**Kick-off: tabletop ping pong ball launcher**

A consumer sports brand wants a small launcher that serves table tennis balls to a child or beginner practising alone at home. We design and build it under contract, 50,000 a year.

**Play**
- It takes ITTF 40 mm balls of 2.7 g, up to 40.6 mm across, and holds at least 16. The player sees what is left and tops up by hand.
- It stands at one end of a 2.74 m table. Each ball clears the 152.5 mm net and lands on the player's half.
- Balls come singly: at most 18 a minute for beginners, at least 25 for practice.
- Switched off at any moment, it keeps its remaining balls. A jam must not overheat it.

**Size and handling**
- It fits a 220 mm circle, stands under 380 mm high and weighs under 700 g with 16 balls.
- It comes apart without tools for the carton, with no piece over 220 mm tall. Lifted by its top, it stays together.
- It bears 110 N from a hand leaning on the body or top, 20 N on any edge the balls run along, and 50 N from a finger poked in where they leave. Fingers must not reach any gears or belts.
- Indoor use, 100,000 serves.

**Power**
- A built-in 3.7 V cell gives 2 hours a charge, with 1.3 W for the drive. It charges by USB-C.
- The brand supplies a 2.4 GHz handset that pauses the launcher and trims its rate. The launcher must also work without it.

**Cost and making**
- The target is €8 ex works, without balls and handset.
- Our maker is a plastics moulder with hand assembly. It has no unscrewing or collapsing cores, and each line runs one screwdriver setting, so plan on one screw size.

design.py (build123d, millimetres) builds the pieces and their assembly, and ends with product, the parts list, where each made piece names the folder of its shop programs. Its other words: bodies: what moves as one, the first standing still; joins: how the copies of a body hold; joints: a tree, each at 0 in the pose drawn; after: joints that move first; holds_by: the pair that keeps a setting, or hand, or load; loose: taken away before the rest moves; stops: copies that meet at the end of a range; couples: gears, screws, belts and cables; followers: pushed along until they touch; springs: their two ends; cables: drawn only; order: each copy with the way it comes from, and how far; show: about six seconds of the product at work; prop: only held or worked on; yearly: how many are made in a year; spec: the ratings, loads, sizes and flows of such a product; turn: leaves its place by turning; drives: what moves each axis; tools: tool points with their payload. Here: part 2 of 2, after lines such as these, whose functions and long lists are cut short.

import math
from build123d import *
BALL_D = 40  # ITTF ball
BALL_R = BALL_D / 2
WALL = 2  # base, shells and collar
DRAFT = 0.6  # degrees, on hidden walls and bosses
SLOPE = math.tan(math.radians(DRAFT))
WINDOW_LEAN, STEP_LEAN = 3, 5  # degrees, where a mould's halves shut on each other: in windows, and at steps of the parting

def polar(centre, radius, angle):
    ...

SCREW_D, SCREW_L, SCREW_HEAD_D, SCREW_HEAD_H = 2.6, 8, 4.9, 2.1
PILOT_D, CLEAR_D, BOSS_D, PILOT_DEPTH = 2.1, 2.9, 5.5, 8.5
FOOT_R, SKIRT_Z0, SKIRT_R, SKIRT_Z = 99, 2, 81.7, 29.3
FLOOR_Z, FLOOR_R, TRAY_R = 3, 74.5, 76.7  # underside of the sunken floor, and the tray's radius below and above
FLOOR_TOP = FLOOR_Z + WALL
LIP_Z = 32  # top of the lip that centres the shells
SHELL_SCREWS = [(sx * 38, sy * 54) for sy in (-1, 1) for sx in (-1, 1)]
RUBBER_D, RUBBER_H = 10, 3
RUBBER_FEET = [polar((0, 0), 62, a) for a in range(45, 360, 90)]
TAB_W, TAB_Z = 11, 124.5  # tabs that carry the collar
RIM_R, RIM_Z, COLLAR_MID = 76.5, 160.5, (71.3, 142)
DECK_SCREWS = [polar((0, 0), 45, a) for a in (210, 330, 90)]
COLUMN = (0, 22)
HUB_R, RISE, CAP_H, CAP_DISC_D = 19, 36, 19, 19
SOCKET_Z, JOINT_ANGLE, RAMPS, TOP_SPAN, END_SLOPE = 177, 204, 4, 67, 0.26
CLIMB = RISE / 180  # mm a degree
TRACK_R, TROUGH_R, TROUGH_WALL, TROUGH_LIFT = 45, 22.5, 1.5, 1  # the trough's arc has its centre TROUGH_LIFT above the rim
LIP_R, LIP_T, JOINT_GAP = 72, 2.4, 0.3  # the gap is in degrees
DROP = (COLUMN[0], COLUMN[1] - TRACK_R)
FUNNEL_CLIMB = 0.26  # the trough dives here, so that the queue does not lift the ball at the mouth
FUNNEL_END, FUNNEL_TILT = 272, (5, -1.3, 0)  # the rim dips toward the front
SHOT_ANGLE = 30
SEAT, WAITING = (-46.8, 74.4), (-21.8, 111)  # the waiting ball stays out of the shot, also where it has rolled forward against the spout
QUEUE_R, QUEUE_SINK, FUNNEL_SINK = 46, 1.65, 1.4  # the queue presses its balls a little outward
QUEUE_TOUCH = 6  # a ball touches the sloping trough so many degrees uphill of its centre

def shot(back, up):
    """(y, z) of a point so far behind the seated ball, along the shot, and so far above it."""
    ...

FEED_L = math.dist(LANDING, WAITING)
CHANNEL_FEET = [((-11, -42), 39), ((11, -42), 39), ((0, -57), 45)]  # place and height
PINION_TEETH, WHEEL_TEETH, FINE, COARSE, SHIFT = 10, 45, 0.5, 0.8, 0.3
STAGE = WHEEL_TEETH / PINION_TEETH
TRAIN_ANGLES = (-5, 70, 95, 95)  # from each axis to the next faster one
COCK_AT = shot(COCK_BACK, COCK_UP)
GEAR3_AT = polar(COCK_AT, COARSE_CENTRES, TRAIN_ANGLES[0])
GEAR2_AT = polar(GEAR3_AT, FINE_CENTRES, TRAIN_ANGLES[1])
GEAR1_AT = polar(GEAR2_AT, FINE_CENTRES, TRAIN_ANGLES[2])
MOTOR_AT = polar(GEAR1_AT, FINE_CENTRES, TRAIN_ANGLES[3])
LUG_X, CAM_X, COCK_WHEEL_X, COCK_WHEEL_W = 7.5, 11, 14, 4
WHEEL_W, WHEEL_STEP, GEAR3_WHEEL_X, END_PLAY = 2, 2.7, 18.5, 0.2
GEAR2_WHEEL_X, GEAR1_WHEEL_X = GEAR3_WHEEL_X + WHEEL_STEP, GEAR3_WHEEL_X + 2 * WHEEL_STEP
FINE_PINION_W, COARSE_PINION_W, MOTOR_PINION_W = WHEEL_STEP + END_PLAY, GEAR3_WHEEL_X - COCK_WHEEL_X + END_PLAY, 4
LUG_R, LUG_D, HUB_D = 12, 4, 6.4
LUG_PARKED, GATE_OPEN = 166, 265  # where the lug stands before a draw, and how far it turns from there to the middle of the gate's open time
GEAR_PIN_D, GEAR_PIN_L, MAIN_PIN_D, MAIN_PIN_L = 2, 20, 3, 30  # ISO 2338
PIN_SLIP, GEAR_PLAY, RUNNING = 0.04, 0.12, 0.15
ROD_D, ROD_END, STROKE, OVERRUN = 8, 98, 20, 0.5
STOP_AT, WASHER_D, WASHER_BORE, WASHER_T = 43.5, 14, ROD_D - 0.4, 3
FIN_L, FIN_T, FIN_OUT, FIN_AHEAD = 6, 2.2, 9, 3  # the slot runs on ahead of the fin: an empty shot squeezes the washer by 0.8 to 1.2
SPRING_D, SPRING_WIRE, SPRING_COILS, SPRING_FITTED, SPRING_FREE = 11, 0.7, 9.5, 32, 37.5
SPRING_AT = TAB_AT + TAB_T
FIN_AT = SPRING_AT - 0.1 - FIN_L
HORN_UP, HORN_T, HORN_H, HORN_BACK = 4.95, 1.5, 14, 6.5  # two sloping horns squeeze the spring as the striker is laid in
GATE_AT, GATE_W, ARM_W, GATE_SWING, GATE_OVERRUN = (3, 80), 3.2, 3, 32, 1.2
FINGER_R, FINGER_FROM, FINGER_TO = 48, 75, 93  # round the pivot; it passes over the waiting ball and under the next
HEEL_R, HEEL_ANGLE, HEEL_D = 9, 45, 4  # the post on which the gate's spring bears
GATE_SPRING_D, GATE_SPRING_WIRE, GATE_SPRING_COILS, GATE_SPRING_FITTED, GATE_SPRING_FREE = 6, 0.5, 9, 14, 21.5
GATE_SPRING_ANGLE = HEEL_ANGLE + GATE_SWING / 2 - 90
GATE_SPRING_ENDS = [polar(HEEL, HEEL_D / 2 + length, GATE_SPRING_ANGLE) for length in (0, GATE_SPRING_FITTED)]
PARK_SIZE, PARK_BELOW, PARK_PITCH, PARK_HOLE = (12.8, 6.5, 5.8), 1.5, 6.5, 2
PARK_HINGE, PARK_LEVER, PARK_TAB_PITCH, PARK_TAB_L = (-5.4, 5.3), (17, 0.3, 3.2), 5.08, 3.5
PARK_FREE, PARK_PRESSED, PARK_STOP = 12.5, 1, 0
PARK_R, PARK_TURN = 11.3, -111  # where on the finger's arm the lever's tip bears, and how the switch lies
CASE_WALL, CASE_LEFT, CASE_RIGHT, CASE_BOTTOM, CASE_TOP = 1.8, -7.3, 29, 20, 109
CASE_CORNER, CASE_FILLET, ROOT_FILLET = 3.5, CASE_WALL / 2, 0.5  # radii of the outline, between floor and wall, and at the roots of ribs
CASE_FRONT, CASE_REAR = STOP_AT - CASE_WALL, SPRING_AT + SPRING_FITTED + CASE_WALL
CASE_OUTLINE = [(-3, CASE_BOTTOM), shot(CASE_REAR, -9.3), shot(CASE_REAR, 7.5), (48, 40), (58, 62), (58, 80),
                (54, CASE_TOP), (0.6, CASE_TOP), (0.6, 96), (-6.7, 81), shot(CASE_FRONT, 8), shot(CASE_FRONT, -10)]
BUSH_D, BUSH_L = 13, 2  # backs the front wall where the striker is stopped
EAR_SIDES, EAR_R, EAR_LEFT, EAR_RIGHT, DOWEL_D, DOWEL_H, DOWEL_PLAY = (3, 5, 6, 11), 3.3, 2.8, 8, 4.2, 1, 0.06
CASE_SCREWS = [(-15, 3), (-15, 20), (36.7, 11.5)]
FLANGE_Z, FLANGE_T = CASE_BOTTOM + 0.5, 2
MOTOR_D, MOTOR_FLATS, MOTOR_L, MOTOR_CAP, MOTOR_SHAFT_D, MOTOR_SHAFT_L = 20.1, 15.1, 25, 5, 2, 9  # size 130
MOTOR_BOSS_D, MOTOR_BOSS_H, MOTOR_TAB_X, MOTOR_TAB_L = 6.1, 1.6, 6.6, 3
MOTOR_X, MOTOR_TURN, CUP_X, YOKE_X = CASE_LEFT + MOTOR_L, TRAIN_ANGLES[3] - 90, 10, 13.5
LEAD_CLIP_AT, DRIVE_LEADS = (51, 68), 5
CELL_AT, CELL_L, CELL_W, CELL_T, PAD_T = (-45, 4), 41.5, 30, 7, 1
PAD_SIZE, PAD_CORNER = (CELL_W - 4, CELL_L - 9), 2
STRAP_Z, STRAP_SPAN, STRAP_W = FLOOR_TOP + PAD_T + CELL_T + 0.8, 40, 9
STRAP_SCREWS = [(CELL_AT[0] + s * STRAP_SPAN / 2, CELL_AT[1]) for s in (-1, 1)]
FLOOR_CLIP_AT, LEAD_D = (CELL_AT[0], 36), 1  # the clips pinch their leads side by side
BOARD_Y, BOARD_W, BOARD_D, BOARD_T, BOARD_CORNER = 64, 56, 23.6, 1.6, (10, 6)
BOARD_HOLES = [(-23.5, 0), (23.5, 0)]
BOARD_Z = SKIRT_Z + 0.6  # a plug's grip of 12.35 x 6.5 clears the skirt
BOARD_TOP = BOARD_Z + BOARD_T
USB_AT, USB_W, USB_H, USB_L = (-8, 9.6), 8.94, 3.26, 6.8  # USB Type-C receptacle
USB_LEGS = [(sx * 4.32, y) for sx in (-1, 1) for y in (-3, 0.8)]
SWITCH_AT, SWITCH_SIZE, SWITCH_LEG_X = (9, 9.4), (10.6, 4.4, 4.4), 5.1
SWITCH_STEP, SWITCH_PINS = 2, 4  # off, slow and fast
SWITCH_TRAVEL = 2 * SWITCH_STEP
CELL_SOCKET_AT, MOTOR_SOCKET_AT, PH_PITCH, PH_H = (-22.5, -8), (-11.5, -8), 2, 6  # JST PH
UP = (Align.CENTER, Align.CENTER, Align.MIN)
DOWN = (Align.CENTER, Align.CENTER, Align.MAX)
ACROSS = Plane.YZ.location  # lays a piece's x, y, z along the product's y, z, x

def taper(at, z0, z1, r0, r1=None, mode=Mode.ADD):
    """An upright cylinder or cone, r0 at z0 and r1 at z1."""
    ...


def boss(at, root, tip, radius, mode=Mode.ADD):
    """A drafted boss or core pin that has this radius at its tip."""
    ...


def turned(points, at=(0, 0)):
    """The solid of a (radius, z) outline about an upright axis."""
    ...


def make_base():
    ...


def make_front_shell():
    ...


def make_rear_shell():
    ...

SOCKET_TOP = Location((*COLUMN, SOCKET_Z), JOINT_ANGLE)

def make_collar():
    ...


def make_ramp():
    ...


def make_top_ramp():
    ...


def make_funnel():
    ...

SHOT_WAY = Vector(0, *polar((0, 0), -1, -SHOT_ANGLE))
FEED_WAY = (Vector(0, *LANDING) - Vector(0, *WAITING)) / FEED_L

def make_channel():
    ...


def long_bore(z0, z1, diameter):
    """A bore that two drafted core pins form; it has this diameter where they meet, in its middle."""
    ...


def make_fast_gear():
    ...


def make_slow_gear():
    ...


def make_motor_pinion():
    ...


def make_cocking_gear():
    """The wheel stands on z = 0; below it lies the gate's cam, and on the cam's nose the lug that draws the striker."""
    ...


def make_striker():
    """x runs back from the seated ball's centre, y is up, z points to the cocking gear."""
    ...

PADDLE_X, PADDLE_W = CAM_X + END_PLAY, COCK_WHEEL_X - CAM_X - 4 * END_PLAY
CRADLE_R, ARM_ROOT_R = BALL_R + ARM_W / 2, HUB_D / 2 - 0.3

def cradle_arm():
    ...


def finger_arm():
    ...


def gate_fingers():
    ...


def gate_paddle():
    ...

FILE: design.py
def make_gate():
    """Shut, the cradle holds the waiting ball; as the cam lets the paddle go, the cradle lowers that ball and the upper finger passes over it, under the queue."""
    heel, reach = polar((0, 0), HEEL_R, HEEL_ANGLE), GATE_SPRING_D / 2 + 0.4
    with BuildPart() as gate:
        extrude(gate_fingers(), GATE_W / 2, both=True)
        extrude(gate_paddle().moved(Pos(0, 0, PADDLE_X)), PADDLE_W, dir=(0, 0, 1))
        taper(heel, -reach, reach, HEEL_D / 2)
        taper(heel, reach, 2 * reach, HEEL_D / 2, 0.6)  # lead-in for the spring
        boss((0, 0), -GATE_W / 2, PADDLE_X + PADDLE_W, HUB_D / 2 - 0.1)
        long_bore(-GATE_W / 2, PADDLE_X + PADDLE_W, MAIN_PIN_D + RUNNING)
    return gate.part


def tube(outer, wall, length):
    with BuildPart() as ring:
        Cylinder(outer / 2, length, align=UP)
        Cylinder(outer / 2 - wall, length, align=UP, mode=Mode.SUBTRACT)
    return ring.part


def make_main_spring():
    return tube(SPRING_D, SPRING_WIRE, SPRING_FITTED)


def make_gate_spring():
    return tube(GATE_SPRING_D, GATE_SPRING_WIRE, GATE_SPRING_FITTED)


def make_stop_washer():
    return tube(WASHER_D, (WASHER_D - WASHER_BORE) / 2, WASHER_T)


# ---------------------------------------------------------------- gear case: its x and y are the product's y and z

def ear_place(side, out):
    a, b = CASE_OUTLINE[side], CASE_OUTLINE[(side + 1) % len(CASE_OUTLINE)]
    return polar(((a[0] + b[0]) / 2, (a[1] + b[1]) / 2), out, math.degrees(math.atan2(b[1] - a[1], b[0] - a[0])) - 90)


EARS = [ear_place(side, EAR_R) for side in EAR_SIDES]
SHOT_FRAME = Location(SEAT, -SHOT_ANGLE)  # in the case: x back along the shot
SPRING_SEAT = Location(GATE_SPRING_ENDS[1], GATE_SPRING_ANGLE)
PARK_TOUCH = polar(polar(GATE_AT, PARK_R, FINGER_FROM), ARM_ROOT_R - (ARM_ROOT_R - ARM_W / 2) * PARK_R / FINGER_R, FINGER_FROM - 90)
PARK_TIP = polar(polar(PARK_HINGE, PARK_LEVER[0], PARK_PRESSED), PARK_LEVER[1] / 2, PARK_PRESSED + 90)
PARK_FRAME = Location(PARK_TOUCH, PARK_TURN) * Rot(180, 0, 0) * Pos(*PARK_TIP).inverse()
PARK_PINS = [tuple((PARK_FRAME * Pos(s * PARK_PITCH / 2, 0)).position)[:2] for s in (-1, 1)]
# Axis, pin diameter, and the x between which its gear or the gate runs
SHAFTS = [(COCK_AT, MAIN_PIN_D, LUG_X, COCK_WHEEL_X + COCK_WHEEL_W),
          (GEAR3_AT, GEAR_PIN_D, GEAR3_WHEEL_X - COARSE_PINION_W, GEAR3_WHEEL_X + WHEEL_W),
          (GEAR2_AT, GEAR_PIN_D, GEAR2_WHEEL_X - FINE_PINION_W, GEAR2_WHEEL_X + WHEEL_W),
          (GEAR1_AT, GEAR_PIN_D, GEAR1_WHEEL_X - FINE_PINION_W, GEAR1_WHEEL_X + WHEEL_W),
          (GATE_AT, MAIN_PIN_D, -GATE_W / 2, PADDLE_X + PADDLE_W)]
PIN_FEET = [CASE_RIGHT - END_PLAY - MAIN_PIN_L, *[CASE_RIGHT - END_PLAY - GEAR_PIN_L] * 3, CASE_LEFT]
PIN_HEADS = [foot + (MAIN_PIN_L if pin == MAIN_PIN_D else GEAR_PIN_L) + END_PLAY for (_, pin, _, _), foot in zip(SHAFTS, PIN_FEET)]


def case_outline(depth):
    with BuildSketch() as outline:
        Polygon(*CASE_OUTLINE, align=None)
        fillet(outline.vertices(), CASE_CORNER)
        if depth:
            offset(amount=-depth)
    return outline.sketch


def case_body(side, depth):
    """The left (-1) or right (1) half filled, this deep under its outside."""
    with BuildPart() as body:
        extrude(case_outline(depth), CASE_RIGHT + CASE_WALL - depth if side > 0 else CASE_LEFT - CASE_WALL + depth, taper=DRAFT)
        fillet(body.faces().sort_by(Axis.Z)[-1 if side > 0 else 0].edges(), CASE_FILLET + CASE_WALL - depth)
    return body.part


def case_openings():
    """The striker's two guide holes, the right half's notches for the horns, and the gate's slit, whose ends are its stops."""
    pivot = Axis((*GATE_AT, 0), (0, 0, 1))
    with BuildSketch() as bounds:
        Polygon(*CASE_OUTLINE, align=None)
        offset(amount=0.4)
    with BuildPart() as openings:
        for back in (CASE_FRONT, CASE_REAR):
            with Locations(SHOT_FRAME * Location((back, 0, 0), (0, 90, 0))):
                Cylinder(ROD_D / 2 + 0.15, 2 * (BUSH_L + 1))
        with BuildSketch():
            with Locations(SHOT_FRAME * Pos(CASE_REAR - CASE_WALL / 2, 0)), GridLocations(0, 2 * HORN_UP - 0.6, 1, 2):
                Rectangle(CASE_WALL + 2, HORN_T + 1.8)
        extrude(amount=HORN_H / 2, taper=WINDOW_LEAN)
        with BuildSketch():
            Polygon(GATE_AT, polar(GATE_AT, FINGER_R - 5, FINGER_FROM), polar(GATE_AT, FINGER_R, 110), polar(GATE_AT, 15, 185), align=None)
            add([cradle_arm().rotate(pivot, GATE_SWING), finger_arm().rotate(pivot, -GATE_OVERRUN)])
            add(bounds.sketch, mode=Mode.INTERSECT)
        extrude(amount=GATE_W / 2 + 0.4, both=True)
    return openings.part


def case_shell(side):
    """A case half with its ears, its foot and its openings."""
    wall = CASE_RIGHT + CASE_WALL if side > 0 else CASE_LEFT - CASE_WALL
    screws = [(x, y) for x, y in CASE_SCREWS if x * side > 0]
    with BuildPart() as half:
        with Locations(SHOT_FRAME * Location((CASE_FRONT - BUSH_L, 0, 0), (0, 90, 0))):
            Cone(BUSH_D / 2 - 0.5, BUSH_D / 2, BUSH_L + 1, align=UP)
        split(bisect_by=Plane.XY, keep=Keep.TOP if side > 0 else Keep.BOTTOM)
        add(case_body(side, 0))
        for index in EAR_SIDES:
            a, b = ear_place(index, EAR_R), ear_place(index, 0)
            with BuildSketch():
                with Locations(((a[0] + b[0]) / 2, (a[1] + b[1]) / 2)):
                    SlotCenterToCenter(EAR_R, 2 * EAR_R, rotation=math.degrees(math.atan2(b[1] - a[1], b[0] - a[0])))
            extrude(amount=EAR_RIGHT if side > 0 else -EAR_LEFT, taper=DRAFT)
        middle, reach, rounded = CASE_SCREWS[2][1], abs(screws[0][0] - wall), CASE_FILLET + CASE_WALL
        with BuildSketch(Plane.XY.offset(wall - side * rounded)):  # the foot grows out of the rounded edge
            with Locations((middle, FLANGE_Z + FLANGE_T / 2)):
                Rectangle(24.4, FLANGE_T + 2 * (rounded + reach) * SLOPE)
        extrude(amount=side * (rounded + reach + 3.5), taper=DRAFT)
        add(case_body(side, CASE_WALL), mode=Mode.SUBTRACT)
        add(case_openings(), mode=Mode.SUBTRACT)
        with BuildSketch(Plane.XZ.offset(-FLANGE_Z + 1)):  # open slots for the screws
            with Locations(*[(y, x + side * 5) for x, y in screws]):
                SlotCenterToCenter(10, CLEAR_D, rotation=90)
        extrude(amount=-FLANGE_T - 2, mode=Mode.SUBTRACT)
        for shift in ((-8, 8) if side > 0 else (0,)):  # gussets
            for z, size in ((wall, (1.3, 8)), (wall + side * (reach + 2), (1, 1.5))):
                with BuildSketch(Plane.XY.offset(z)):
                    with Locations((middle + shift, FLANGE_Z + 1)):
                        Rectangle(*size, align=(Align.CENTER, Align.MIN))
            loft(ruled=True)
    return half.part


def motor_outline(extra, corner=0):
    with BuildSketch() as outline:
        Circle(MOTOR_D / 2 + extra)
        Rectangle(2 * MOTOR_D, MOTOR_FLATS + 2 * extra, mode=Mode.INTERSECT)
        if corner:
            fillet([vertex for vertex in outline.vertices() if abs(vertex.Y) > 1], corner)
    return outline.sketch


def spring_horn(side):
    """One of the two horns on the rear wall: upright where the main spring bears, and sloping back above."""
    seat = CASE_REAR - CASE_WALL
    with BuildPart() as horn:
        for z, front, back, thick in ((-6, 0.5, 1.5, 0.85), (0, 0, HORN_BACK + 1.5, 1), (3, 0.05, HORN_BACK + 1.45, 0.96), (HORN_H, HORN_BACK, HORN_BACK + 1.2, 0.8)):
            with BuildSketch(Plane(SHOT_FRAME).offset(z)):
                with Locations((seat + front, side * HORN_UP)):
                    Rectangle(back - front, HORN_T * thick, align=(Align.MIN, Align.CENTER))
        loft(ruled=True)
    return horn.part


def spring_trough():
    """The gate's spring lies on a rib between two cheeks, against an end wall with a lead-in."""
    radius, length = GATE_SPRING_D / 2, GATE_SPRING_FITTED - 1
    with BuildPart() as trough:
        with BuildSketch(Plane.XY.offset(CASE_LEFT)):
            with Locations((1.8, 0)):
                Rectangle(length + 1.8, 2 * radius + 3.2, align=(Align.MAX, Align.CENTER))
        extrude(amount=radius - CASE_LEFT, taper=DRAFT)
        with BuildSketch(Plane.XY.offset(CASE_LEFT)):
            with Locations((-0.04, 0)):
                Rectangle(2 * length, 2 * radius + 0.3, align=(Align.MAX, Align.CENTER))
        extrude(amount=radius - CASE_LEFT, taper=-DRAFT, mode=Mode.SUBTRACT)
        with BuildSketch(Plane.XY.offset(CASE_LEFT)):
            with Locations((0.5, 0)):
                Rectangle(length + 0.5, 1.3, align=(Align.MAX, Align.CENTER))
        extrude(amount=-radius - 0.05 - CASE_LEFT, taper=DRAFT)
        for z, front, back in ((radius, 0.1, 1.65), (2 * radius + 0.5, 1.3, 1.6)):
            with BuildSketch(Plane.XY.offset(z)):
                with Locations((front, 0)):
                    Rectangle(back - front, 2 * radius - z / 5, align=(Align.MIN, Align.CENTER))
        loft(ruled=True)
    return trough.part.moved(SPRING_SEAT)


def round_roots(part, floor):
    """Fillets the edges that the last feature has left on a case half's floor."""
    fillet(part.edges(Select.LAST).filter_by_position(Axis.Z, floor - 0.01, floor + 0.01), ROOT_FILLET)


def make_left_case():
    outside = CASE_LEFT - CASE_WALL
    motor = Location((*MOTOR_AT, CASE_LEFT), MOTOR_TURN)
    with BuildPart() as case:
        add(case_shell(-1))
        for at in EARS:
            taper(at, -EAR_LEFT, 0, CLEAR_D / 2, mode=Mode.SUBTRACT)
            taper(at, -DOWEL_H - 0.1, 0, (DOWEL_D + DOWEL_PLAY) / 2 - 0.11, (DOWEL_D + DOWEL_PLAY) / 2, Mode.SUBTRACT)
        for (at, pin, low, _), foot in zip(SHAFTS, PIN_FEET):  # each pin lies captive between two blind holes
            top = low - END_PLAY
            boss(at, CASE_LEFT, top, pin / 2 + 1.6)
            boss(at, top, foot, (pin + PIN_SLIP) / 2, Mode.SUBTRACT)
            taper(at, top - 0.3, top, (pin + PIN_SLIP) / 2, pin / 2 + 0.35, Mode.SUBTRACT)
            if foot > CASE_LEFT:
                boss(at, outside, foot - 1.5, pin / 2 + 0.2, Mode.SUBTRACT)
        # cup for the motor, with ribs that centre the can and a window for its terminals
        extrude(motor_outline(2.1).moved(motor), CUP_X - CASE_LEFT, taper=1)
        round_roots(case, CASE_LEFT)
        extrude(motor_outline(0.2).moved(motor), CUP_X - CASE_LEFT, taper=-1, mode=Mode.SUBTRACT)
        round_roots(case, CASE_LEFT)
        for at in [*((s * (MOTOR_D + 1) / 2, 0) for s in (-1, 1)), *((x, s * (MOTOR_FLATS + 1) / 2) for x in (-4, 4) for s in (-1, 1))]:
            for z, width in ((0, 1.1), (CUP_X - CASE_LEFT - 1, 0.3)):
                with BuildSketch(Plane(motor).offset(z)):
                    with Locations(at):
                        Rectangle(*((width, 1) if at[1] else (1, width)))
            loft(ruled=True)
        with Locations(motor):
            Box(2 * MOTOR_TAB_X + 3, MOTOR_BOSS_D + 0.5, CASE_WALL, align=DOWN, mode=Mode.SUBTRACT)
        with Locations(SHOT_FRAME * Pos(FIN_AT - FIN_AHEAD, 0, CASE_LEFT)):  # slot for the striker's fin; its rear end limits the draw
            Box(FIN_AHEAD + FIN_L + STROKE + OVERRUN, FIN_T + 0.3, CASE_WALL, align=(Align.MIN, Align.CENTER, Align.MAX), mode=Mode.SUBTRACT)
        with Locations(SHOT_FRAME * Location((STOP_AT - 0.1, 0, 0), (0, 90, 0))):  # the floor's fillet gives way to the stop washer
            Cylinder(WASHER_D / 2 + 0.2, WASHER_T, align=UP, mode=Mode.SUBTRACT)
        add([spring_horn(-1), spring_horn(1)])
        add(spring_trough())
        round_roots(case, CASE_LEFT)
        for at in PARK_PINS:  # the park switch lies on two pegs, its terminals over a window
            boss(at, CASE_LEFT, -PARK_SIZE[2] / 2, PARK_HOLE / 2 + 0.6)
            taper(at, -PARK_SIZE[2] / 2, 0.5, PARK_HOLE / 2 - 0.02, PARK_HOLE / 2 - 0.06)
            taper(at, 0.5, 1, PARK_HOLE / 2 - 0.06, PARK_HOLE / 2 - 0.4)
        with Locations(Pos(0, 0, CASE_LEFT) * PARK_FRAME * Pos(0, -PARK_BELOW - PARK_TAB_L)):
            Box(2 * PARK_TAB_PITCH + 2.4, 3.6, CASE_WALL, align=UP, mode=Mode.SUBTRACT)
        with Locations((*LEAD_CLIP_AT, outside)):  # clip for the leads of motor and park switch
            with GridLocations(DRIVE_LEADS * LEAD_D + 1.05, 0, 2, 1):
                Box(1.2, 4, 3, align=DOWN)
    return case.part


def motor_yoke():
    """Takes the can's front end, and is open toward the first gear. Its two ribs keep the motor in its cup."""
    mouth, height = Pos(0, 0, YOKE_X), CASE_RIGHT - YOKE_X
    with BuildPart() as yoke:
        extrude(motor_outline(2.6).moved(Pos(0, 0, CASE_RIGHT)), CASE_WALL / 2)  # the patch of floor on which it stands
        extrude(motor_outline(1.4, 2.2).moved(mouth), height, taper=-DRAFT)
        round_roots(yoke, CASE_RIGHT)
        extrude(motor_outline(0.06, 0.8).moved(mouth), height, taper=DRAFT, mode=Mode.SUBTRACT)
        round_roots(yoke, CASE_RIGHT)
        extrude(motor_outline(0.5, 1.3).moved(mouth), 0.8, taper=33, mode=Mode.SUBTRACT)
        split(bisect_by=Plane((0, -4.5, YOKE_X), z_dir=(0, 1, SLOPE)))
        with BuildSketch(Plane.XY.offset(CASE_RIGHT)):
            with GridLocations(MOTOR_D - 3.5, 0, 2, 1):
                Rectangle(4.5, 1.5)
        extrude(amount=MOTOR_X + END_PLAY - CASE_RIGHT, taper=DRAFT)
    return yoke.part.moved(Location(MOTOR_AT, MOTOR_TURN))


def make_right_case():
    with BuildPart() as case:
        add(case_shell(1))
        for at in EARS:  # each ear's spigot is a dowel
            taper(at, -DOWEL_H, 0, DOWEL_D / 2 - 0.1, DOWEL_D / 2)
            boss(at, -DOWEL_H, EAR_RIGHT, PILOT_D / 2 - 0.07, Mode.SUBTRACT)
        for (at, pin, _, high), head in zip(SHAFTS, PIN_HEADS):
            tip = high + END_PLAY
            boss(at, CASE_RIGHT, tip, pin / 2 + (1.6 if pin == MAIN_PIN_D else 0.95))
            boss(at, tip, head, (pin + PIN_SLIP) / 2, Mode.SUBTRACT)
            taper(at, tip, tip + 0.3, pin / 2 + 0.35, (pin + PIN_SLIP) / 2, Mode.SUBTRACT)
            if head < CASE_RIGHT - 1:
                boss(at, CASE_RIGHT + CASE_WALL, head + 1.5, pin / 2 + 0.2, Mode.SUBTRACT)
        add(motor_yoke())
        # blades that keep the gate's spring in its trough and the park switch on its pegs
        for place, turn, tip in ((SPRING_SEAT * Pos(-GATE_SPRING_FITTED / 2, 0), GATE_SPRING_ANGLE, GATE_SPRING_D / 2 + END_PLAY), (PARK_FRAME * Pos(1.4, 2.5), PARK_TURN, PARK_SIZE[2] / 2 + 0.1)):
            with BuildSketch(Plane.XY.offset(CASE_RIGHT)):
                with Locations(place.position):
                    Rectangle(10, 1.7, rotation=turn)
            extrude(amount=tip - CASE_RIGHT, taper=DRAFT)
            round_roots(case, CASE_RIGHT)
    return case.part


# ---------------------------------------------------------------- cell mounting and board

def make_cell_strap():
    with BuildPart() as strap:
        with BuildSketch():
            SlotCenterToCenter(STRAP_SPAN, STRAP_W)
            with GridLocations(STRAP_SPAN, 0, 2, 1):
                Circle(CLEAR_D / 2, mode=Mode.SUBTRACT)
        extrude(amount=WALL, taper=1)
        with BuildSketch(Plane.XY.offset(WALL)):  # stiffening ribs
            with GridLocations(0, STRAP_W - 3, 1, 2):
                Rectangle(STRAP_SPAN - 9, 1.2)
        extrude(amount=2, taper=1)
    return strap.part


def make_cell_pad():
    with BuildPart() as pad:
        with BuildSketch():
            RectangleRounded(*PAD_SIZE, PAD_CORNER)
        extrude(amount=PAD_T)
    return pad.part


BOARD_SIDE = [(BOARD_W / 2, -BOARD_D / 2), (BOARD_W / 2, BOARD_D / 2 - BOARD_CORNER[1]), (BOARD_W / 2 - BOARD_CORNER[0], BOARD_D / 2)]
BOARD_OUTLINE = [*BOARD_SIDE, *((-x, y) for x, y in reversed(BOARD_SIDE))]


def socket_pins(count):
    return [((k - (count - 1) / 2) * PH_PITCH, 0) for k in range(count)]


def make_board():
    with BuildPart() as board:
        with BuildSketch():
            Polygon(*BOARD_OUTLINE, align=None)
            with Locations(*BOARD_HOLES):
                Circle(CLEAR_D / 2, mode=Mode.SUBTRACT)
            for at, count in ((CELL_SOCKET_AT, 3), (MOTOR_SOCKET_AT, DRIVE_LEADS)):
                with Locations(at), Locations(*socket_pins(count)):
                    Circle(0.375, mode=Mode.SUBTRACT)
            with Locations(USB_AT), Locations(*USB_LEGS):
                SlotOverall(1.2, 0.6, rotation=90, mode=Mode.SUBTRACT)
            with Locations(SWITCH_AT):
                with GridLocations(SWITCH_STEP, 0, SWITCH_PINS, 1):
                    Circle(0.45, mode=Mode.SUBTRACT)
                with GridLocations(2 * SWITCH_LEG_X, 0, 2, 1):
                    Circle(0.75, mode=Mode.SUBTRACT)
        extrude(amount=BOARD_T)
    return board.part


# ---------------------------------------------------------------- bought parts

def make_ball():
    with BuildPart() as ball:
        Sphere(BALL_R)
    return ball.part


def make_screw():
    with BuildPart() as screw:
        add(turned([(0, -SCREW_L), (0.25, -SCREW_L), (SCREW_D / 2, 2.1 - SCREW_L), (SCREW_D / 2, 0),
                    (SCREW_HEAD_D / 2, 0), (SCREW_HEAD_D / 2, 1.2), (1.65, SCREW_HEAD_H), (0, SCREW_HEAD_H)]))
        with Locations((0, 0, SCREW_HEAD_H)), PolarLocations(0, 2, 0, 180):  # cross recess
            Box(2.6, 0.6, 1.2, align=DOWN, mode=Mode.SUBTRACT)
    return screw.part


def dowel(diameter, length):
    with BuildPart() as pin:
        Cylinder(diameter / 2, length, align=UP)
        chamfer(pin.edges().filter_by(GeomType.CIRCLE), diameter / 10)
    return pin.part


def make_gear_pin():
    return dowel(GEAR_PIN_D, GEAR_PIN_L)


def make_main_pin():
    return dowel(MAIN_PIN_D, MAIN_PIN_L)


def make_rubber_foot():
    with BuildPart() as foot:
        Cone(RUBBER_D / 2 - 0.8, RUBBER_D / 2, RUBBER_H, align=DOWN)
    return foot.part


def make_motor():
    with BuildPart() as motor:
        extrude(motor_outline(0), MOTOR_CAP - MOTOR_L)
        fillet(motor.faces().sort_by(Axis.Z)[-1].edges(), 0.9)
        extrude(motor_outline(-0.5).moved(Pos(0, 0, MOTOR_CAP - MOTOR_L)), -MOTOR_CAP)  # plastic end cap
        Cylinder(MOTOR_BOSS_D / 2, MOTOR_BOSS_H, align=UP)
        Cylinder(MOTOR_SHAFT_D / 2 + 0.02, 2 * MOTOR_BOSS_H + 2, mode=Mode.SUBTRACT)
        with Locations((0, 0, -MOTOR_L)):
            Cylinder(MOTOR_BOSS_D / 2, MOTOR_TAB_L / 2, align=DOWN)  # rear bearing
            with GridLocations(2 * MOTOR_TAB_X, 0, 2, 1):
                Box(0.4, 2, MOTOR_TAB_L, align=DOWN)  # terminals
    return motor.part


def make_motor_shaft():
    with BuildPart() as shaft:
        taper((0, 0), -MOTOR_BOSS_H - 0.9, MOTOR_SHAFT_L, MOTOR_SHAFT_D / 2)
        chamfer(shaft.edges().group_by(Axis.Z)[-1], 0.2)
    return shaft.part


def make_capacitor():
    with BuildPart() as capacitor:
        Cylinder(1.15, 4, rotation=(0, 90, 0))
        Cylinder(0.25, 2 * MOTOR_TAB_X + 1.5, rotation=(0, 90, 0))
    return capacitor.part


def make_cell():
    with BuildPart() as cell:
        with Locations((0, -2.25, 0)):
            Box(CELL_W, CELL_L - 4.5, CELL_T, align=UP)
        fillet(cell.edges().filter_by(Axis.Y), 2)
    return cell.part


def make_cell_protection():
    with BuildPart() as board:
        with Locations((0, CELL_L / 2 - 2.25, CELL_T / 2)):
            Box(CELL_W - 1.5, 4.5, 3.6)
        fillet(board.faces().sort_by(Axis.Y)[-1].edges(), 0.5)
    return board.part


def make_usb_socket():
    with BuildPart() as socket:
        with BuildSketch(Plane.XZ):
            with Locations((0, USB_H / 2)):
                SlotOverall(USB_W, USB_H)
        extrude(amount=USB_L / 2, both=True)
        with BuildSketch(Plane.XZ.offset(-USB_L / 2)):
            with Locations((0, USB_H / 2)):
                SlotOverall(8.34, 2.56)
                Rectangle(6.69, 0.7, mode=Mode.SUBTRACT)
        extrude(amount=6.2, mode=Mode.SUBTRACT)
        with Locations(*[(x, y, 0.2) for x, y in USB_LEGS]):
            Box(0.25, 0.8, 2.6)
    return socket.part


def make_switch():
    with BuildPart() as body:
        Box(*SWITCH_SIZE, align=UP)
        with Locations((0, SWITCH_SIZE[1] / 2, SWITCH_SIZE[2] / 2)):
            Box(SWITCH_TRAVEL + 2, 2, 1.7, mode=Mode.SUBTRACT)
        with GridLocations(SWITCH_STEP, 0, SWITCH_PINS, 1):
            Box(0.6, 0.4, 3, align=DOWN)
        with GridLocations(2 * SWITCH_LEG_X, 0, 2, 1):
            Box(0.3, 1.1, 3, align=DOWN)
    return body.part


def make_switch_lever():
    with BuildPart() as lever:
        with Locations((-SWITCH_TRAVEL / 2, SWITCH_SIZE[1] / 2 - 0.95, SWITCH_SIZE[2] / 2)):
            Box(2, 4.95, 1.5, align=(Align.CENTER, Align.MIN, Align.CENTER))
    return lever.part


def make_park_switch():
    length, height, thick = PARK_SIZE
    with BuildPart() as body:
        with Locations((0, height / 2 - PARK_BELOW)):
            Box(*PARK_SIZE)
        chamfer(body.edges().filter_by(Axis.Z), 0.4)
        with GridLocations(PARK_PITCH, 0, 2, 1):
            Cylinder(PARK_HOLE / 2, thick, mode=Mode.SUBTRACT)
        with Locations(PARK_HINGE):  # groove for the lever's rolled end
            Cylinder(0.63, PARK_LEVER[2] + 0.2, mode=Mode.SUBTRACT)
        with Locations((0, -PARK_BELOW - PARK_TAB_L / 2)), GridLocations(PARK_TAB_PITCH, 0, 3, 1):  # terminals
            Box(0.5, PARK_TAB_L, 1.2)
    return body.part


def make_park_lever():
    with BuildPart() as lever:
        with Locations(Location(PARK_HINGE, PARK_PRESSED)):
            Cylinder(0.6, PARK_LEVER[2])
            Box(*PARK_LEVER, align=(Align.MIN, Align.CENTER, Align.CENTER))
    return lever.part


def ph_socket(count):
    width = (count + 1) * PH_PITCH
    with BuildPart() as socket:
        with Locations((0, -0.55, 0)):
            Box(width - 0.1, 4.5, PH_H, align=UP)
            with Locations((0, 0, 1.5)):
                Box(width - 1.1, 3.5, PH_H, align=UP, mode=Mode.SUBTRACT)
                with Locations((0, 2, 0)):  # slot for the plug's key
                    Box(1.2, 1, PH_H, align=UP, mode=Mode.SUBTRACT)
        for at in socket_pins(count):
            taper(at, -3.2, PH_H - 0.8, 0.3)
    return socket.part


def ph_plug(count):
    width = (count + 1) * PH_PITCH
    with BuildPart() as plug:
        with Locations((0, -0.55, 1.5)):
            Box(width - 1.08, 3.52, PH_H - 1.5, align=UP)  # friction lock in the socket's shroud
            with Locations((0, 1.9, 0)):
                Box(1, 0.6, PH_H - 1.5, align=UP)
        with Locations((0, -0.55, PH_H)):
            Box(width - 0.2, 4.5, 2, align=UP)
        for at in socket_pins(count):
            taper(at, 1.5, PH_H - 0.5, 0.3, mode=Mode.SUBTRACT)
    return plug.part


def make_cell_socket():
    return ph_socket(3)


def make_cell_plug():
    return ph_plug(3)


def make_motor_socket():
    return ph_socket(DRIVE_LEADS)


def make_motor_plug():
    return ph_plug(DRIVE_LEADS)


# ---------------------------------------------------------------- places

def meshing(wheel_turn, way):
    """How far a pinion is turned to mesh with a wheel that is turned so far; way points from the wheel to the pinion."""
    return way + 180 - (0.5 - (way - wheel_turn) * WHEEL_TEETH / 360 % 1) * 360 / PINION_TEETH


GEAR3_TURN = meshing(LUG_PARKED, TRAIN_ANGLES[0])
GEAR2_TURN = meshing(GEAR3_TURN, TRAIN_ANGLES[1])
GEAR1_TURN = meshing(GEAR2_TURN, TRAIN_ANGLES[2])
PINION_TURN = meshing(GEAR1_TURN, TRAIN_ANGLES[3])


def on_axis(at, x, turn=0):
    return ACROSS * Location((*at, x), turn)


def on_rod(back):
    return ACROSS * SHOT_FRAME * Location((back, 0, 0), (0, 90, 0))


def on_board(at):
    return Location((at[0], at[1] + BOARD_Y, BOARD_TOP))

def on_track(angle):
    """The centre of a ball that lies in the trough at this angle round the column."""
    climb, sink = (FUNNEL_CLIMB, FUNNEL_SINK) if angle > JOINT_ANGLE else (CLIMB, QUEUE_SINK)
    return *polar(COLUMN, QUEUE_R, angle), SOCKET_Z + (JOINT_ANGLE - angle) * climb + TROUGH_LIFT - sink


BALLS, QUEUE_ANGLES = [(0, *SEAT), (0, *WAITING), (1.2, DROP[1] + 0.6, WAITING[1] + BALL_D)], []
for _ in range(11):  # each ball lies against the one ahead
    track_angle = QUEUE_ANGLES[-1] if QUEUE_ANGLES else FUNNEL_END
    while math.dist(on_track(track_angle), BALLS[-1]) < BALL_D:
        track_angle -= 0.02
    QUEUE_ANGLES.append(track_angle)
    BALLS.append(on_track(track_angle))
COLOURS = "OWWOOWWOWWOOOO"  # orange or white, from the port upward
MOTOR_PLACE = on_axis(MOTOR_AT, MOTOR_X, MOTOR_TURN)
PARK_PLACE = ACROSS * PARK_FRAME
FROM_BELOW = Rot(180, 0, 0)

if __name__ == "__main__":
    ramp, ball, screw, fast_gear, gear_pin, main_pin, foot = make_ramp(), make_ball(), make_screw(), make_fast_gear(), make_gear_pin(), make_main_pin(), make_rubber_foot()
    assembly = Compound(children=[
        Location() * make_base(),  # Base-1
        Location() * make_front_shell(),  # Front shell-1
        Location() * make_rear_shell(),  # Rear shell-1
        Location() * make_collar(),  # Collar-1
        Location() * make_funnel(),  # Funnel-1
        *[SOCKET_TOP * Location((0, 0, k * RISE), -180 * k) * ramp for k in range(RAMPS)],  # Ramp
        SOCKET_TOP * Pos(0, 0, RAMPS * RISE) * make_top_ramp(),  # Top ramp-1
        Location() * make_channel(),  # Channel-1
        ACROSS * make_left_case(),  # Left case-1
        ACROSS * make_right_case(),  # Right case-1
        MOTOR_PLACE * make_motor(),  # Motor-1
        MOTOR_PLACE * make_motor_shaft(),  # Motor shaft-1
        MOTOR_PLACE * Pos(0, 0, -MOTOR_L - MOTOR_TAB_L - 0.25) * make_capacitor(),  # Capacitor-1
        on_axis(MOTOR_AT, MOTOR_X + MOTOR_SHAFT_L - MOTOR_PINION_W, PINION_TURN) * make_motor_pinion(),  # Motor pinion-1
        on_axis(GEAR1_AT, GEAR1_WHEEL_X, GEAR1_TURN) * fast_gear,  # Fast gear-1
        on_axis(GEAR2_AT, GEAR2_WHEEL_X, GEAR2_TURN) * fast_gear,  # Fast gear-2
        on_axis(GEAR3_AT, GEAR3_WHEEL_X, GEAR3_TURN) * make_slow_gear(),  # Slow gear-1
        on_axis(COCK_AT, COCK_WHEEL_X, LUG_PARKED) * make_cocking_gear(),  # Cocking gear-1
        *[on_axis(at, x) * gear_pin for (at, d, _, _), x in zip(SHAFTS, PIN_FEET) if d == GEAR_PIN_D],  # Gear pin
        *[on_axis(at, x) * main_pin for (at, d, _, _), x in zip(SHAFTS, PIN_FEET) if d == MAIN_PIN_D],  # Main pin
        ACROSS * SHOT_FRAME * make_striker(),  # Striker-1
        on_rod(STOP_AT) * make_stop_washer(),  # Stop washer-1
        on_rod(SPRING_AT) * make_main_spring(),  # Main spring-1
        on_axis(GATE_AT, 0) * make_gate(),  # Gate-1
        on_axis(GATE_SPRING_ENDS[0], 0, GATE_SPRING_ANGLE) * Rot(0, 90, 0) * make_gate_spring(),  # Gate spring-1
        PARK_PLACE * make_park_switch(),  # Park switch-1
        PARK_PLACE * make_park_lever(),  # Park lever-1
        Pos(*CELL_AT, FLOOR_TOP) * make_cell_pad(),  # Cell pad-1
        Pos(*CELL_AT, FLOOR_TOP + PAD_T) * make_cell(),  # Cell-1
        Pos(*CELL_AT, FLOOR_TOP + PAD_T) * make_cell_protection(),  # Cell protection-1
        Pos(*CELL_AT, STRAP_Z) * make_cell_strap(),  # Cell strap-1
        Pos(0, BOARD_Y, BOARD_Z) * make_board(),  # Board-1
        on_board(USB_AT) * make_usb_socket(),  # Charging socket-1
        on_board(SWITCH_AT) * make_switch(),  # Switch-1
        on_board(SWITCH_AT) * make_switch_lever(),  # Switch lever-1
        on_board(CELL_SOCKET_AT) * make_cell_socket(),  # Cell socket-1
        on_board(CELL_SOCKET_AT) * make_cell_plug(),  # Cell plug-1
        on_board(MOTOR_SOCKET_AT) * make_motor_socket(),  # Motor socket-1
        on_board(MOTOR_SOCKET_AT) * make_motor_plug(),  # Motor plug-1
        *[on_axis(at, -EAR_LEFT) * FROM_BELOW * screw for at in EARS],  # Screw
        *[Pos(x, y + BOARD_Y, BOARD_TOP) * screw for x, y in BOARD_HOLES],  # Screw
        *[Pos(*at, STRAP_Z + WALL) * screw for at in STRAP_SCREWS],  # Screw
        *[Pos(*at, FLANGE_Z + FLANGE_T) * screw for at in CASE_SCREWS],  # Screw
        *[Pos(*at, z - WALL) * FROM_BELOW * screw for at, z in CHANNEL_FEET],  # Screw
        *[Pos(*at, TAB_Z - WALL) * FROM_BELOW * screw for at in DECK_SCREWS],  # Screw
        *[Pos(*at, LIP_Z - WALL) * FROM_BELOW * screw for at in SHELL_SCREWS],  # Screw
        *[Pos(*at, FLOOR_Z) * foot for at in RUBBER_FEET],  # Foot
        *[Pos(*at) * ball for at, colour in zip(BALLS, COLOURS) if colour == "O"],  # Orange ball
        *[Pos(*at) * ball for at, colour in zip(BALLS, COLOURS) if colour == "W"],  # White ball
    ])

RED, GREY, YELLOW, IVORY = "#fb4438 plastic", "#cfcfdc plastic", "#ffcb24 plastic", "#f0eee6 plastic"
MOTOR = "small brushed DC motor 130 with rear terminals and knurled shaft, 3.7 V, 13000 rpm"
CELL = "lithium polymer pouch cell 703040, 3.7 V, 800 mAh, with protection board and 10k NTC thermistor, three leads"
SWITCH = "right-angle slide switch SP3T, 3 positions, 10.6 x 4.4, 2 mm travel, 12 V 0.1 A"
PARK = f"subminiature microswitch with {PARK_LEVER[0]} mm lever, 13 x 6, changeover, 3 A"
SERVE = 160  # a served ball is clear of the machine after so far
BALL_NAMES = [f"{'Orange' if colour == 'O' else 'White'} ball-{COLOURS[:k + 1].count(colour)}" for k, colour in enumerate(COLOURS)]
COLUMN_NAMES = ["Collar-1", *[f"Ramp-{k + 1}" for k in range(RAMPS)], "Top ramp-1"]
LEAD_X = CASE_LEFT - CASE_WALL - 1.3
X, LEFT, ABOVE, BELOW = [1, 0, 0], [-1, 0, 0], [0, 0, 1], [0, 0, -1]


def screws(first, last):
    return [f"Screw-{k}" for k in range(first, last + 1)]


def hinge(name, at, x, **more):
    return {"name": name, "type": "hinge", "on": "frame", "moves": name, "at": [x, *at], "axis": X, **more}


def lead(finish, *points):
    return {"d": LEAD_D, "finish": finish, "through": [["frame", list(at), list(way)] for at, way in points]}


def plug_top(socket, count, pin):
    return socket[0] + socket_pins(count)[pin][0], socket[1] + BOARD_Y, BOARD_TOP + PH_H + 2


def cell_lead(pin, finish):
    shift, (x, y, z) = pin - 1, plug_top(CELL_SOCKET_AT, 3, pin)
    return lead(finish, ((CELL_AT[0] + 2 * shift, CELL_AT[1] + CELL_L / 2, FLOOR_TOP + PAD_T + CELL_T / 2), (0, 1, 0)),
                ((FLOOR_CLIP_AT[0] + LEAD_D * shift, FLOOR_CLIP_AT[1], FLOOR_TOP + 4), (0, 1, 0)), ((-41 + 1.5 * shift, 43, 18), (0.4, 0, 1)),
                ((x - 3, y - 11, z - 2), (0.3, 0.1, 1)), ((x, y - 5, z + 6), (0, 1, 0)), ((x, y, z), BELOW))


def drive_lead(pin, finish, *start):
    """From its terminal down the outside of the left case half, through the clip, to its place in the motor plug."""
    (x, y, z), clip = plug_top(MOTOR_SOCKET_AT, DRIVE_LEADS, pin), LEAD_CLIP_AT[0] + LEAD_D * (pin - DRIVE_LEADS // 2)
    return lead(finish, *start, ((LEAD_X, clip, LEAD_CLIP_AT[1] + 4), BELOW), ((LEAD_X, clip, LEAD_CLIP_AT[1] - 4), BELOW),
                ((x - 2.5, y, z + 11), BELOW), ((x, y, z + 2), BELOW), ((x, y, z), BELOW))


def park_lead(pin, finish):
    _, y, z = (PARK_PLACE * Pos((1 - pin) * PARK_TAB_PITCH, -PARK_BELOW - PARK_TAB_L + 0.5)).position
    return drive_lead(pin, finish, ((-0.6, y, z), LEFT), ((CASE_LEFT, y, z), LEFT), ((LEAD_X - 1, y + 3, z - 3), (0, 0.6, -1)), ((LEAD_X, 36, 79 + 1.5 * pin), (0, 1, -0.3)))


def motor_lead(pin, side, finish):
    return drive_lead(pin, finish, ((CASE_LEFT - MOTOR_TAB_L + 0.4, *polar(polar(MOTOR_AT, side * MOTOR_TAB_X, MOTOR_TURN), 1, MOTOR_TURN - 90)), (-0.2, 0.3, -1)))


product = {
    "name": "Tabletop ping pong ball launcher",
    "yearly": 50000,
    "pieces": {
        "Base": {"folder": "base", "material": "ABS", "finish": RED},
        "Front shell": {"folder": "front_shell", "material": "ABS", "finish": GREY},
        "Rear shell": {"folder": "rear_shell", "material": "ABS", "finish": GREY},
        "Collar": {"folder": "collar", "material": "ABS", "finish": RED},
        "Funnel": {"folder": "funnel", "material": "PP", "finish": YELLOW},
        "Ramp": {"folder": "ramp", "material": "PP", "finish": YELLOW},
        "Top ramp": {"folder": "top_ramp", "material": "PP", "finish": YELLOW},
        "Channel": {"folder": "channel", "material": "ABS", "finish": YELLOW},
        "Left case": {"folder": "left_case", "material": "ABS", "finish": GREY},
        "Right case": {"folder": "right_case", "material": "ABS", "finish": GREY},
        "Motor pinion": {"folder": "motor_pinion", "material": "acetal (POM)", "finish": IVORY},
        "Fast gear": {"folder": "fast_gear", "material": "acetal (POM)", "finish": IVORY},
        "Slow gear": {"folder": "slow_gear", "material": "acetal (POM)", "finish": IVORY},
        "Cocking gear": {"folder": "cocking_gear", "material": "PA6", "finish": IVORY},
        "Striker": {"folder": "striker", "material": "acetal (POM)", "finish": IVORY},
        "Gate": {"folder": "gate", "material": "acetal (POM)", "finish": IVORY},
        "Stop washer": {"folder": "stop_washer", "material": "rubber NBR", "finish": "black rubber"},
        "Main spring": {"folder": "main_spring", "material": "spring steel", "finish": "steel"},
        "Gate spring": {"folder": "gate_spring", "material": "spring steel", "finish": "steel"},
        "Cell pad": {"folder": "cell_pad", "material": "foam", "finish": "black foam"},
        "Cell strap": {"folder": "cell_strap", "material": "ABS", "finish": GREY},
        "Board": {"folder": "board", "material": "FR4", "finish": "green"},
        "Motor": {"bought": MOTOR, "material": "steel", "finish": "zinc steel", "grams": 16.6},
        "Motor shaft": {"bought": MOTOR, "material": "steel", "finish": "steel", "grams": 0.27},
        "Capacitor": {"bought": "axial ceramic capacitor 100 nF 50 V", "material": "ceramic, tinned copper leads", "finish": "#d9a441 plastic", "grams": 0.1},
        "Cell": {"bought": CELL, "material": "foil pouch, lithium polymer", "finish": "silver foil", "grams": 16},
        "Cell protection": {"bought": CELL, "material": "circuit board under polyimide tape", "finish": "yellow tape", "grams": 0.75},
        "Charging socket": {"bought": "USB Type-C receptacle, 6 pins, 5 V 3 A", "material": "tinned steel", "finish": "steel", "grams": 0.6},
        "Switch": {"bought": SWITCH, "material": "zinc steel", "finish": "zinc steel", "grams": 0.46},
        "Switch lever": {"bought": SWITCH, "material": "pom", "finish": "black plastic", "grams": 0.04},
        "Park switch": {"bought": PARK, "material": "pbt, silvered brass", "finish": "black plastic", "grams": 0.52},
        "Park lever": {"bought": PARK, "material": "stainless steel 301", "finish": "stainless steel", "grams": 0.1},
        "Cell socket": {"bought": "JST PH header B3B-PH-K, 3 pins, 2 A", "material": "nylon, tinned brass", "finish": "white plastic", "grams": 0.2},
        "Cell plug": {"bought": "JST PH plug PHR-3 with crimp contacts, 2 A", "material": "nylon, tinned bronze", "finish": "white plastic", "grams": 0.2},
        "Motor socket": {"bought": "JST PH header B5B-PH-K, 5 pins, 2 A", "material": "nylon, tinned brass", "finish": "white plastic", "grams": 0.33},
        "Motor plug": {"bought": "JST PH plug PHR-5 with crimp contacts, 2 A", "material": "nylon, tinned bronze", "finish": "white plastic", "grams": 0.33},
        "Gear pin": {"bought": f"ISO2338 {GEAR_PIN_D}x{GEAR_PIN_L}"},
        "Main pin": {"bought": f"ISO2338 {MAIN_PIN_D}x{MAIN_PIN_L}"},
        "Screw": {"bought": f"TAPPING {SCREW_D}x{SCREW_L}"},
        "Foot": {"bought": f"FOOT {RUBBER_D}x{RUBBER_H}"},
        "Orange ball": {"bought": "table tennis ball 40 mm, orange", "material": "ABS", "finish": "#ff9d4d plastic", "grams": 2.7, "prop": True},
        "White ball": {"bought": "table tennis ball 40 mm, white", "material": "ABS", "finish": "#f3e8ea plastic", "grams": 2.7, "prop": True},
    },
    "bodies": {
        "frame": ["Base-1"],
        "rotor": ["Motor shaft-1", "Motor pinion-1"],
        "first gear": ["Fast gear-1"],
        "second gear": ["Fast gear-2"],
        "third gear": ["Slow gear-1"],
        "cocking": ["Cocking gear-1"],
        "striker": ["Striker-1", "Stop washer-1"],
        "gate": ["Gate-1"],
        "park lever": ["Park lever-1"],
        "served ball": [BALL_NAMES[0]],
        "waiting ball": [BALL_NAMES[1]],
        "switch": ["Switch lever-1"],
    },
    # The funnel needs no join: it stands on shoulder and foot, keyed by its rib, and the first ramp lies on its tongues. The pins lie captive between the case halves.
    "joins": [
        *[[upper, lower, "snap"] for lower, upper in zip(COLUMN_NAMES, COLUMN_NAMES[1:])],  # sprung detents: a firm pull takes the column apart for packing
        ["Motor pinion-1", "Motor shaft-1", "press"],
        ["Stop washer-1", "Striker-1", "press"],
        ["Capacitor-1", "Motor-1", "solder"],
        *[[part, "Board-1", "solder"] for part in ("Charging socket-1", "Switch-1", "Cell socket-1", "Motor socket-1")],
        ["Cell plug-1", "Cell socket-1", "press"],  # both plugs hold by their friction locks, and pull out by hand
        ["Motor plug-1", "Motor socket-1", "press"],
        ["Cell pad-1", "Base-1", "glue"],  # pad and feet are self-adhesive
        ["Cell-1", "Cell pad-1", "glue"],
        ["Cell protection-1", "Cell-1", "solder"],  # the cell comes with this board spot-welded to its tabs and taped
        *[[f"Foot-{k + 1}", "Base-1", "glue"] for k in range(len(RUBBER_FEET))],
        *[[name, "Funnel-1" if a > JOINT_ANGLE else f"Ramp-{int((JOINT_ANGLE - a + QUEUE_TOUCH) // 180) + 1}", "rests"] for name, a in zip(BALL_NAMES[3:], QUEUE_ANGLES)],
        *[[behind, ahead, "rests"] for ahead, behind in zip(BALL_NAMES[2:], BALL_NAMES[3:])],
    ],
    "joints": [
        hinge("cocking", COCK_AT, COCK_WHEEL_X),
        hinge("third gear", GEAR3_AT, GEAR3_WHEEL_X),
        hinge("second gear", GEAR2_AT, GEAR2_WHEEL_X),
        hinge("first gear", GEAR1_AT, GEAR1_WHEEL_X),
        hinge("rotor", MOTOR_AT, MOTOR_X),
        hinge("gate", GATE_AT, 0, range=[0, GATE_SWING]),
        hinge("park lever", tuple((PARK_PLACE * Pos(*PARK_HINGE)).position)[1:], 0, range=[PARK_PRESSED - PARK_FREE, PARK_PRESSED - PARK_STOP]),
        {"name": "striker", "type": "slide", "on": "frame", "moves": "striker", "at": [0, *shot(STOP_AT, 0)], "axis": list(SHOT_WAY), "range": [-STROKE - OVERRUN, 0]},
        {"name": "served ball", "type": "slide", "on": "frame", "moves": "served ball", "at": [0, *SEAT], "axis": list(SHOT_WAY), "range": [0, SERVE], "loose": True},
        {"name": "waiting ball", "type": "slide", "on": "frame", "moves": "waiting ball", "at": [0, *WAITING], "axis": list(FEED_WAY), "range": [0, FEED_L], "loose": True,
         "after": {"served ball": SERVE, "cocking": GATE_OPEN}},
        {"name": "switch", "type": "slide", "on": "frame", "moves": "switch", "at": [SWITCH_AT[0], SWITCH_AT[1] + BOARD_Y, BOARD_TOP + SWITCH_SIZE[2] / 2], "axis": X,
         "range": [0, SWITCH_TRAVEL], "holds_by": ["Switch lever-1", "Switch-1"]},
    ],
    "couples": [
        {"follows": "third gear", "drive": "cocking", "ratio": -STAGE, "between": ["Slow gear-1", "Cocking gear-1"]},
        {"follows": "second gear", "drive": "third gear", "ratio": -STAGE, "between": ["Fast gear-2", "Slow gear-1"]},
        {"follows": "first gear", "drive": "second gear", "ratio": -STAGE, "between": ["Fast gear-1", "Fast gear-2"]},
        {"follows": "rotor", "drive": "first gear", "ratio": -STAGE, "between": ["Motor pinion-1", "Fast gear-1"]},
    ],
    "followers": [
        {"joint": "striker", "between": ["Striker-1", "Cocking gear-1"], "toward": 1},
        {"joint": "gate", "between": ["Gate-1", "Cocking gear-1"], "toward": 1},
        {"joint": "park lever", "between": ["Park lever-1", "Gate-1"], "toward": -1},
    ],
    "stops": [
        {"joint": "striker", "at": 0, "between": ["Stop washer-1", "Left case-1"]},  # the washer lands on both case halves
        {"joint": "striker", "at": -STROKE - OVERRUN, "between": ["Striker-1", "Left case-1"]},
        {"joint": "gate", "at": GATE_SWING, "between": ["Gate-1", "Left case-1"]},
    ],
    "springs": [
        {"copy": "Main spring-1", "from": ["striker", [0, *shot(SPRING_AT, 0)]], "to": ["frame", [0, *shot(SPRING_AT + SPRING_FITTED, 0)]]},
        {"copy": "Gate spring-1", "from": ["gate", [0, *GATE_SPRING_ENDS[0]]], "to": ["frame", [0, *GATE_SPRING_ENDS[1]]]},
    ],
    # 0.7 mN m at 0.35 A, and 1 at the driver's limit of 0.51 A, x 410 x 0.9 a stage; 12000 rpm at full duty are 176 degrees a second
    "drives": [{"joint": "cocking", "by": ["Motor-1", "Motor shaft-1"], "rated": 0.18, "peak": 0.26, "speed": 176}],
    "tools": [{"on": "Striker-1", "at": [0, *shot(BALL_R, 0)], "payload_kg": 0.0027}],
    # Rails: USB 5 V, 0.3 A -> charger -> cell 3.7 V, 800 mAh; cell -> 0.75 A resettable fuse -> supply transistor -> motor rail 3.7 V, 0.35 A
    #   -> regulator, 3 V, 20 mA, for controller and 2.4 GHz receiver.
    # Slide switch: off, slow or fast. It works the supply transistor, and the motor runs as soon as it is on; off cuts motor and logic.
    #   The remote, which pauses the machine and trims its rate, the controller's program and the charging lead are no part of this design
    # Motor: DRV8411 bridge, pulsed by the controller; it chops at 0.51 A, so a jam puts 0.5 W into the motor. Red and black leads. No brake, encoder or ball sensor.
    # Park switch: after the shot, while the gate is open, its closed contact bridges the slide switch, so the machine stops within 8 degrees of shut, with the ball held.
    #   It does so through a capacitor, for about 5 s only: off also cuts a machine that is jammed with its gate open, and a flat cell can always be charged.
    #   Its open contact tells the controller of each turn, or of a jam. Blue (closed), yellow (open) and grey (common) leads to the motor plug.
    # Cell: red, black and white (thermistor, to the charger) leads to the cell socket. All leads are 26 AWG
    "cables": [cell_lead(0, "red pvc"), cell_lead(1, "black pvc"), cell_lead(2, "white pvc"),
               park_lead(0, "blue pvc"), park_lead(1, "yellow pvc"), park_lead(2, "grey pvc"), motor_lead(3, -1, "red pvc"), motor_lead(4, 1, "black pvc")],
    "order": [  # the leads are soldered to the park switch, and to the motor with its capacitor; the gears are greased before the case is closed
        {"group": "drive", "steps": [
            {"put": ["Motor-1", "Motor shaft-1"]},
            {"put": ["Capacitor-1"], "from": LEFT, "travel": 15},
            {"put": ["Motor pinion-1"], "from": X, "travel": 10}]},
        {"group": "bolt", "steps": [
            {"put": ["Striker-1"]},
            {"put": ["Stop washer-1"], "from": list(SHOT_WAY), "travel": 30},
            {"put": ["Main spring-1"], "from": list(-SHOT_WAY), "travel": 40}]},
        {"group": "launch unit", "steps": [
            {"put": ["Left case-1"]},
            {"put": ["Gear pin-1", "Gear pin-2", "Gear pin-3", "Main pin-1", "Main pin-2"], "from": X, "travel": 35},
            {"put": ["@drive"], "from": X, "travel": 45},
            {"put": ["@bolt"], "from": X, "travel": 40},
            {"put": ["Gate-1"], "from": X, "travel": 40},
            {"put": ["Gate spring-1"], "from": X, "travel": 40},  # with the gate on its open stop, where two lead-ins squeeze the spring by 2.5
            {"put": ["Park switch-1", "Park lever-1"], "from": X, "travel": 40},
            # The cam goes in with its base circle toward the paddle, and shuts the gate as it is turned on to its place
            {"put": ["Cocking gear-1"], "from": X, "travel": 30, "turn": {"at": [0, *COCK_AT], "axis": X, "angle": GATE_OPEN - 360}},
            {"put": ["Slow gear-1"], "from": X, "travel": 25},
            {"put": ["Fast gear-2"], "from": X, "travel": 20},
            {"put": ["Fast gear-1"], "from": X, "travel": 20},
            {"put": ["Right case-1"], "from": X, "travel": 40},
            {"put": screws(1, 4), "from": LEFT, "travel": 25}]},
        {"group": "electronics", "steps": [
            {"put": ["Board-1"]},
            {"put": ["Charging socket-1", "Cell socket-1", "Motor socket-1"], "from": ABOVE, "travel": 10},
            {"put": ["Switch-1", "Switch lever-1"], "from": ABOVE, "travel": 12}]},
        {"group": "housing", "steps": [
            {"put": ["Front shell-1"]},
            {"put": ["Rear shell-1"], "from": [0, 1, 0], "travel": 20},
            {"put": ["Collar-1"], "from": ABOVE, "travel": 20},
            {"put": screws(15, 17), "from": BELOW, "travel": 110}]},
        {"put": ["Base-1"]},
        {"put": ["@electronics"], "from": ABOVE, "travel": 30},
        {"put": screws(5, 6), "from": ABOVE, "travel": 25},
        {"put": ["Cell pad-1"], "from": ABOVE, "travel": 45},
        {"put": ["Cell-1", "Cell protection-1"], "from": ABOVE, "travel": 45},
        {"put": ["Cell strap-1"], "from": ABOVE, "travel": 40},
        {"put": screws(7, 8), "from": ABOVE, "travel": 45},
        {"put": ["@launch unit"], "from": ABOVE, "travel": 80},
        {"put": screws(9, 11), "from": ABOVE, "travel": 120},
        {"put": ["Channel-1"], "from": ABOVE, "travel": 100},
        {"put": screws(12, 14), "from": BELOW, "travel": 60},
        {"put": ["Cell plug-1"], "from": ABOVE, "travel": 20},
        {"put": ["Motor plug-1"], "path": [[0, 0, 8], [0, 25, 10]]},
        {"put": ["@housing"], "from": ABOVE, "travel": 115},
        {"put": screws(18, 21), "from": BELOW, "travel": 45},
        {"put": [f"Foot-{k + 1}" for k in range(len(RUBBER_FEET))], "from": BELOW, "travel": 10},
        {"put": ["Funnel-1"], "from": ABOVE, "travel": 85},
        {"put": [BALL_NAMES[0]], "from": list(SHOT_WAY), "travel": 100},
        {"put": [BALL_NAMES[1]], "from": ABOVE, "travel": 110},
        {"put": [BALL_NAMES[2]], "from": ABOVE, "travel": 70},
        *[{"put": [name], "from": ABOVE, "travel": 50} for name in COLUMN_NAMES[1:]],
        # The spiral is filled from the bottom up: a lone ball that runs down all its turns can be fast enough to jump the rim
        *[{"put": [name], "path": [[0, 0, 28 if a > JOINT_ANGLE else 25], [*polar((0, 0), 100, a), 0]]} for name, a in zip(BALL_NAMES[3:], QUEUE_ANGLES)],
    ],
    "show": [
        {"move": {"switch": SWITCH_STEP}, "seconds": 0.4},
        {"move": {"cocking": 130}, "seconds": 1.6, "steady": True},
        {"move": {"cocking": 138}, "seconds": 0.1, "steady": True},
        {"move": {"cocking": 170, "served ball": SERVE, "waiting ball": 2.5}, "seconds": 0.4, "steady": True},
        {"move": {"cocking": GATE_OPEN - 15, "waiting ball": FEED_L / 2}, "seconds": 1, "steady": True},
        {"move": {"cocking": GATE_OPEN + 5, "waiting ball": FEED_L}, "seconds": 0.25, "steady": True},
        {"move": {"cocking": 360}, "seconds": 1.1, "steady": True},
    ],
    "spec": {
        "grams": 570,
        "size": [2 * FOOT_R, 2 * FOOT_R, 341],
        "volts": 3.7,
        "watts": 1.3,
        "run_hours": 2,
        "work": [{"drive": "cocking", "by": "motor", "out": "striker", "travel": STROKE, "newtons": 6.3, "rated": 180}],
        "loads": [  # a hand that leans on the collar or presses the column together, and a finger on a ramp's rim or in the port
            {"on": "Collar-1", "newtons": 110, "way": BELOW, "at": [0, 1 - RIM_R, RIM_Z]},
            {"on": "Top ramp-1", "newtons": 110, "way": BELOW, "at": [*polar(COLUMN, HUB_R - 4, -35), SOCKET_Z + RAMPS * RISE + CAP_H]},
            {"on": "Ramp-2", "newtons": 20, "way": BELOW, "at": [*polar(COLUMN, LIP_R - 2, JOINT_ANGLE - 270), SOCKET_Z + 270 * CLIMB]},
            {"on": "Channel-1", "newtons": 50, "way": BELOW, "at": [0, *shot(-5, -BALL_R)]}],
    },
}
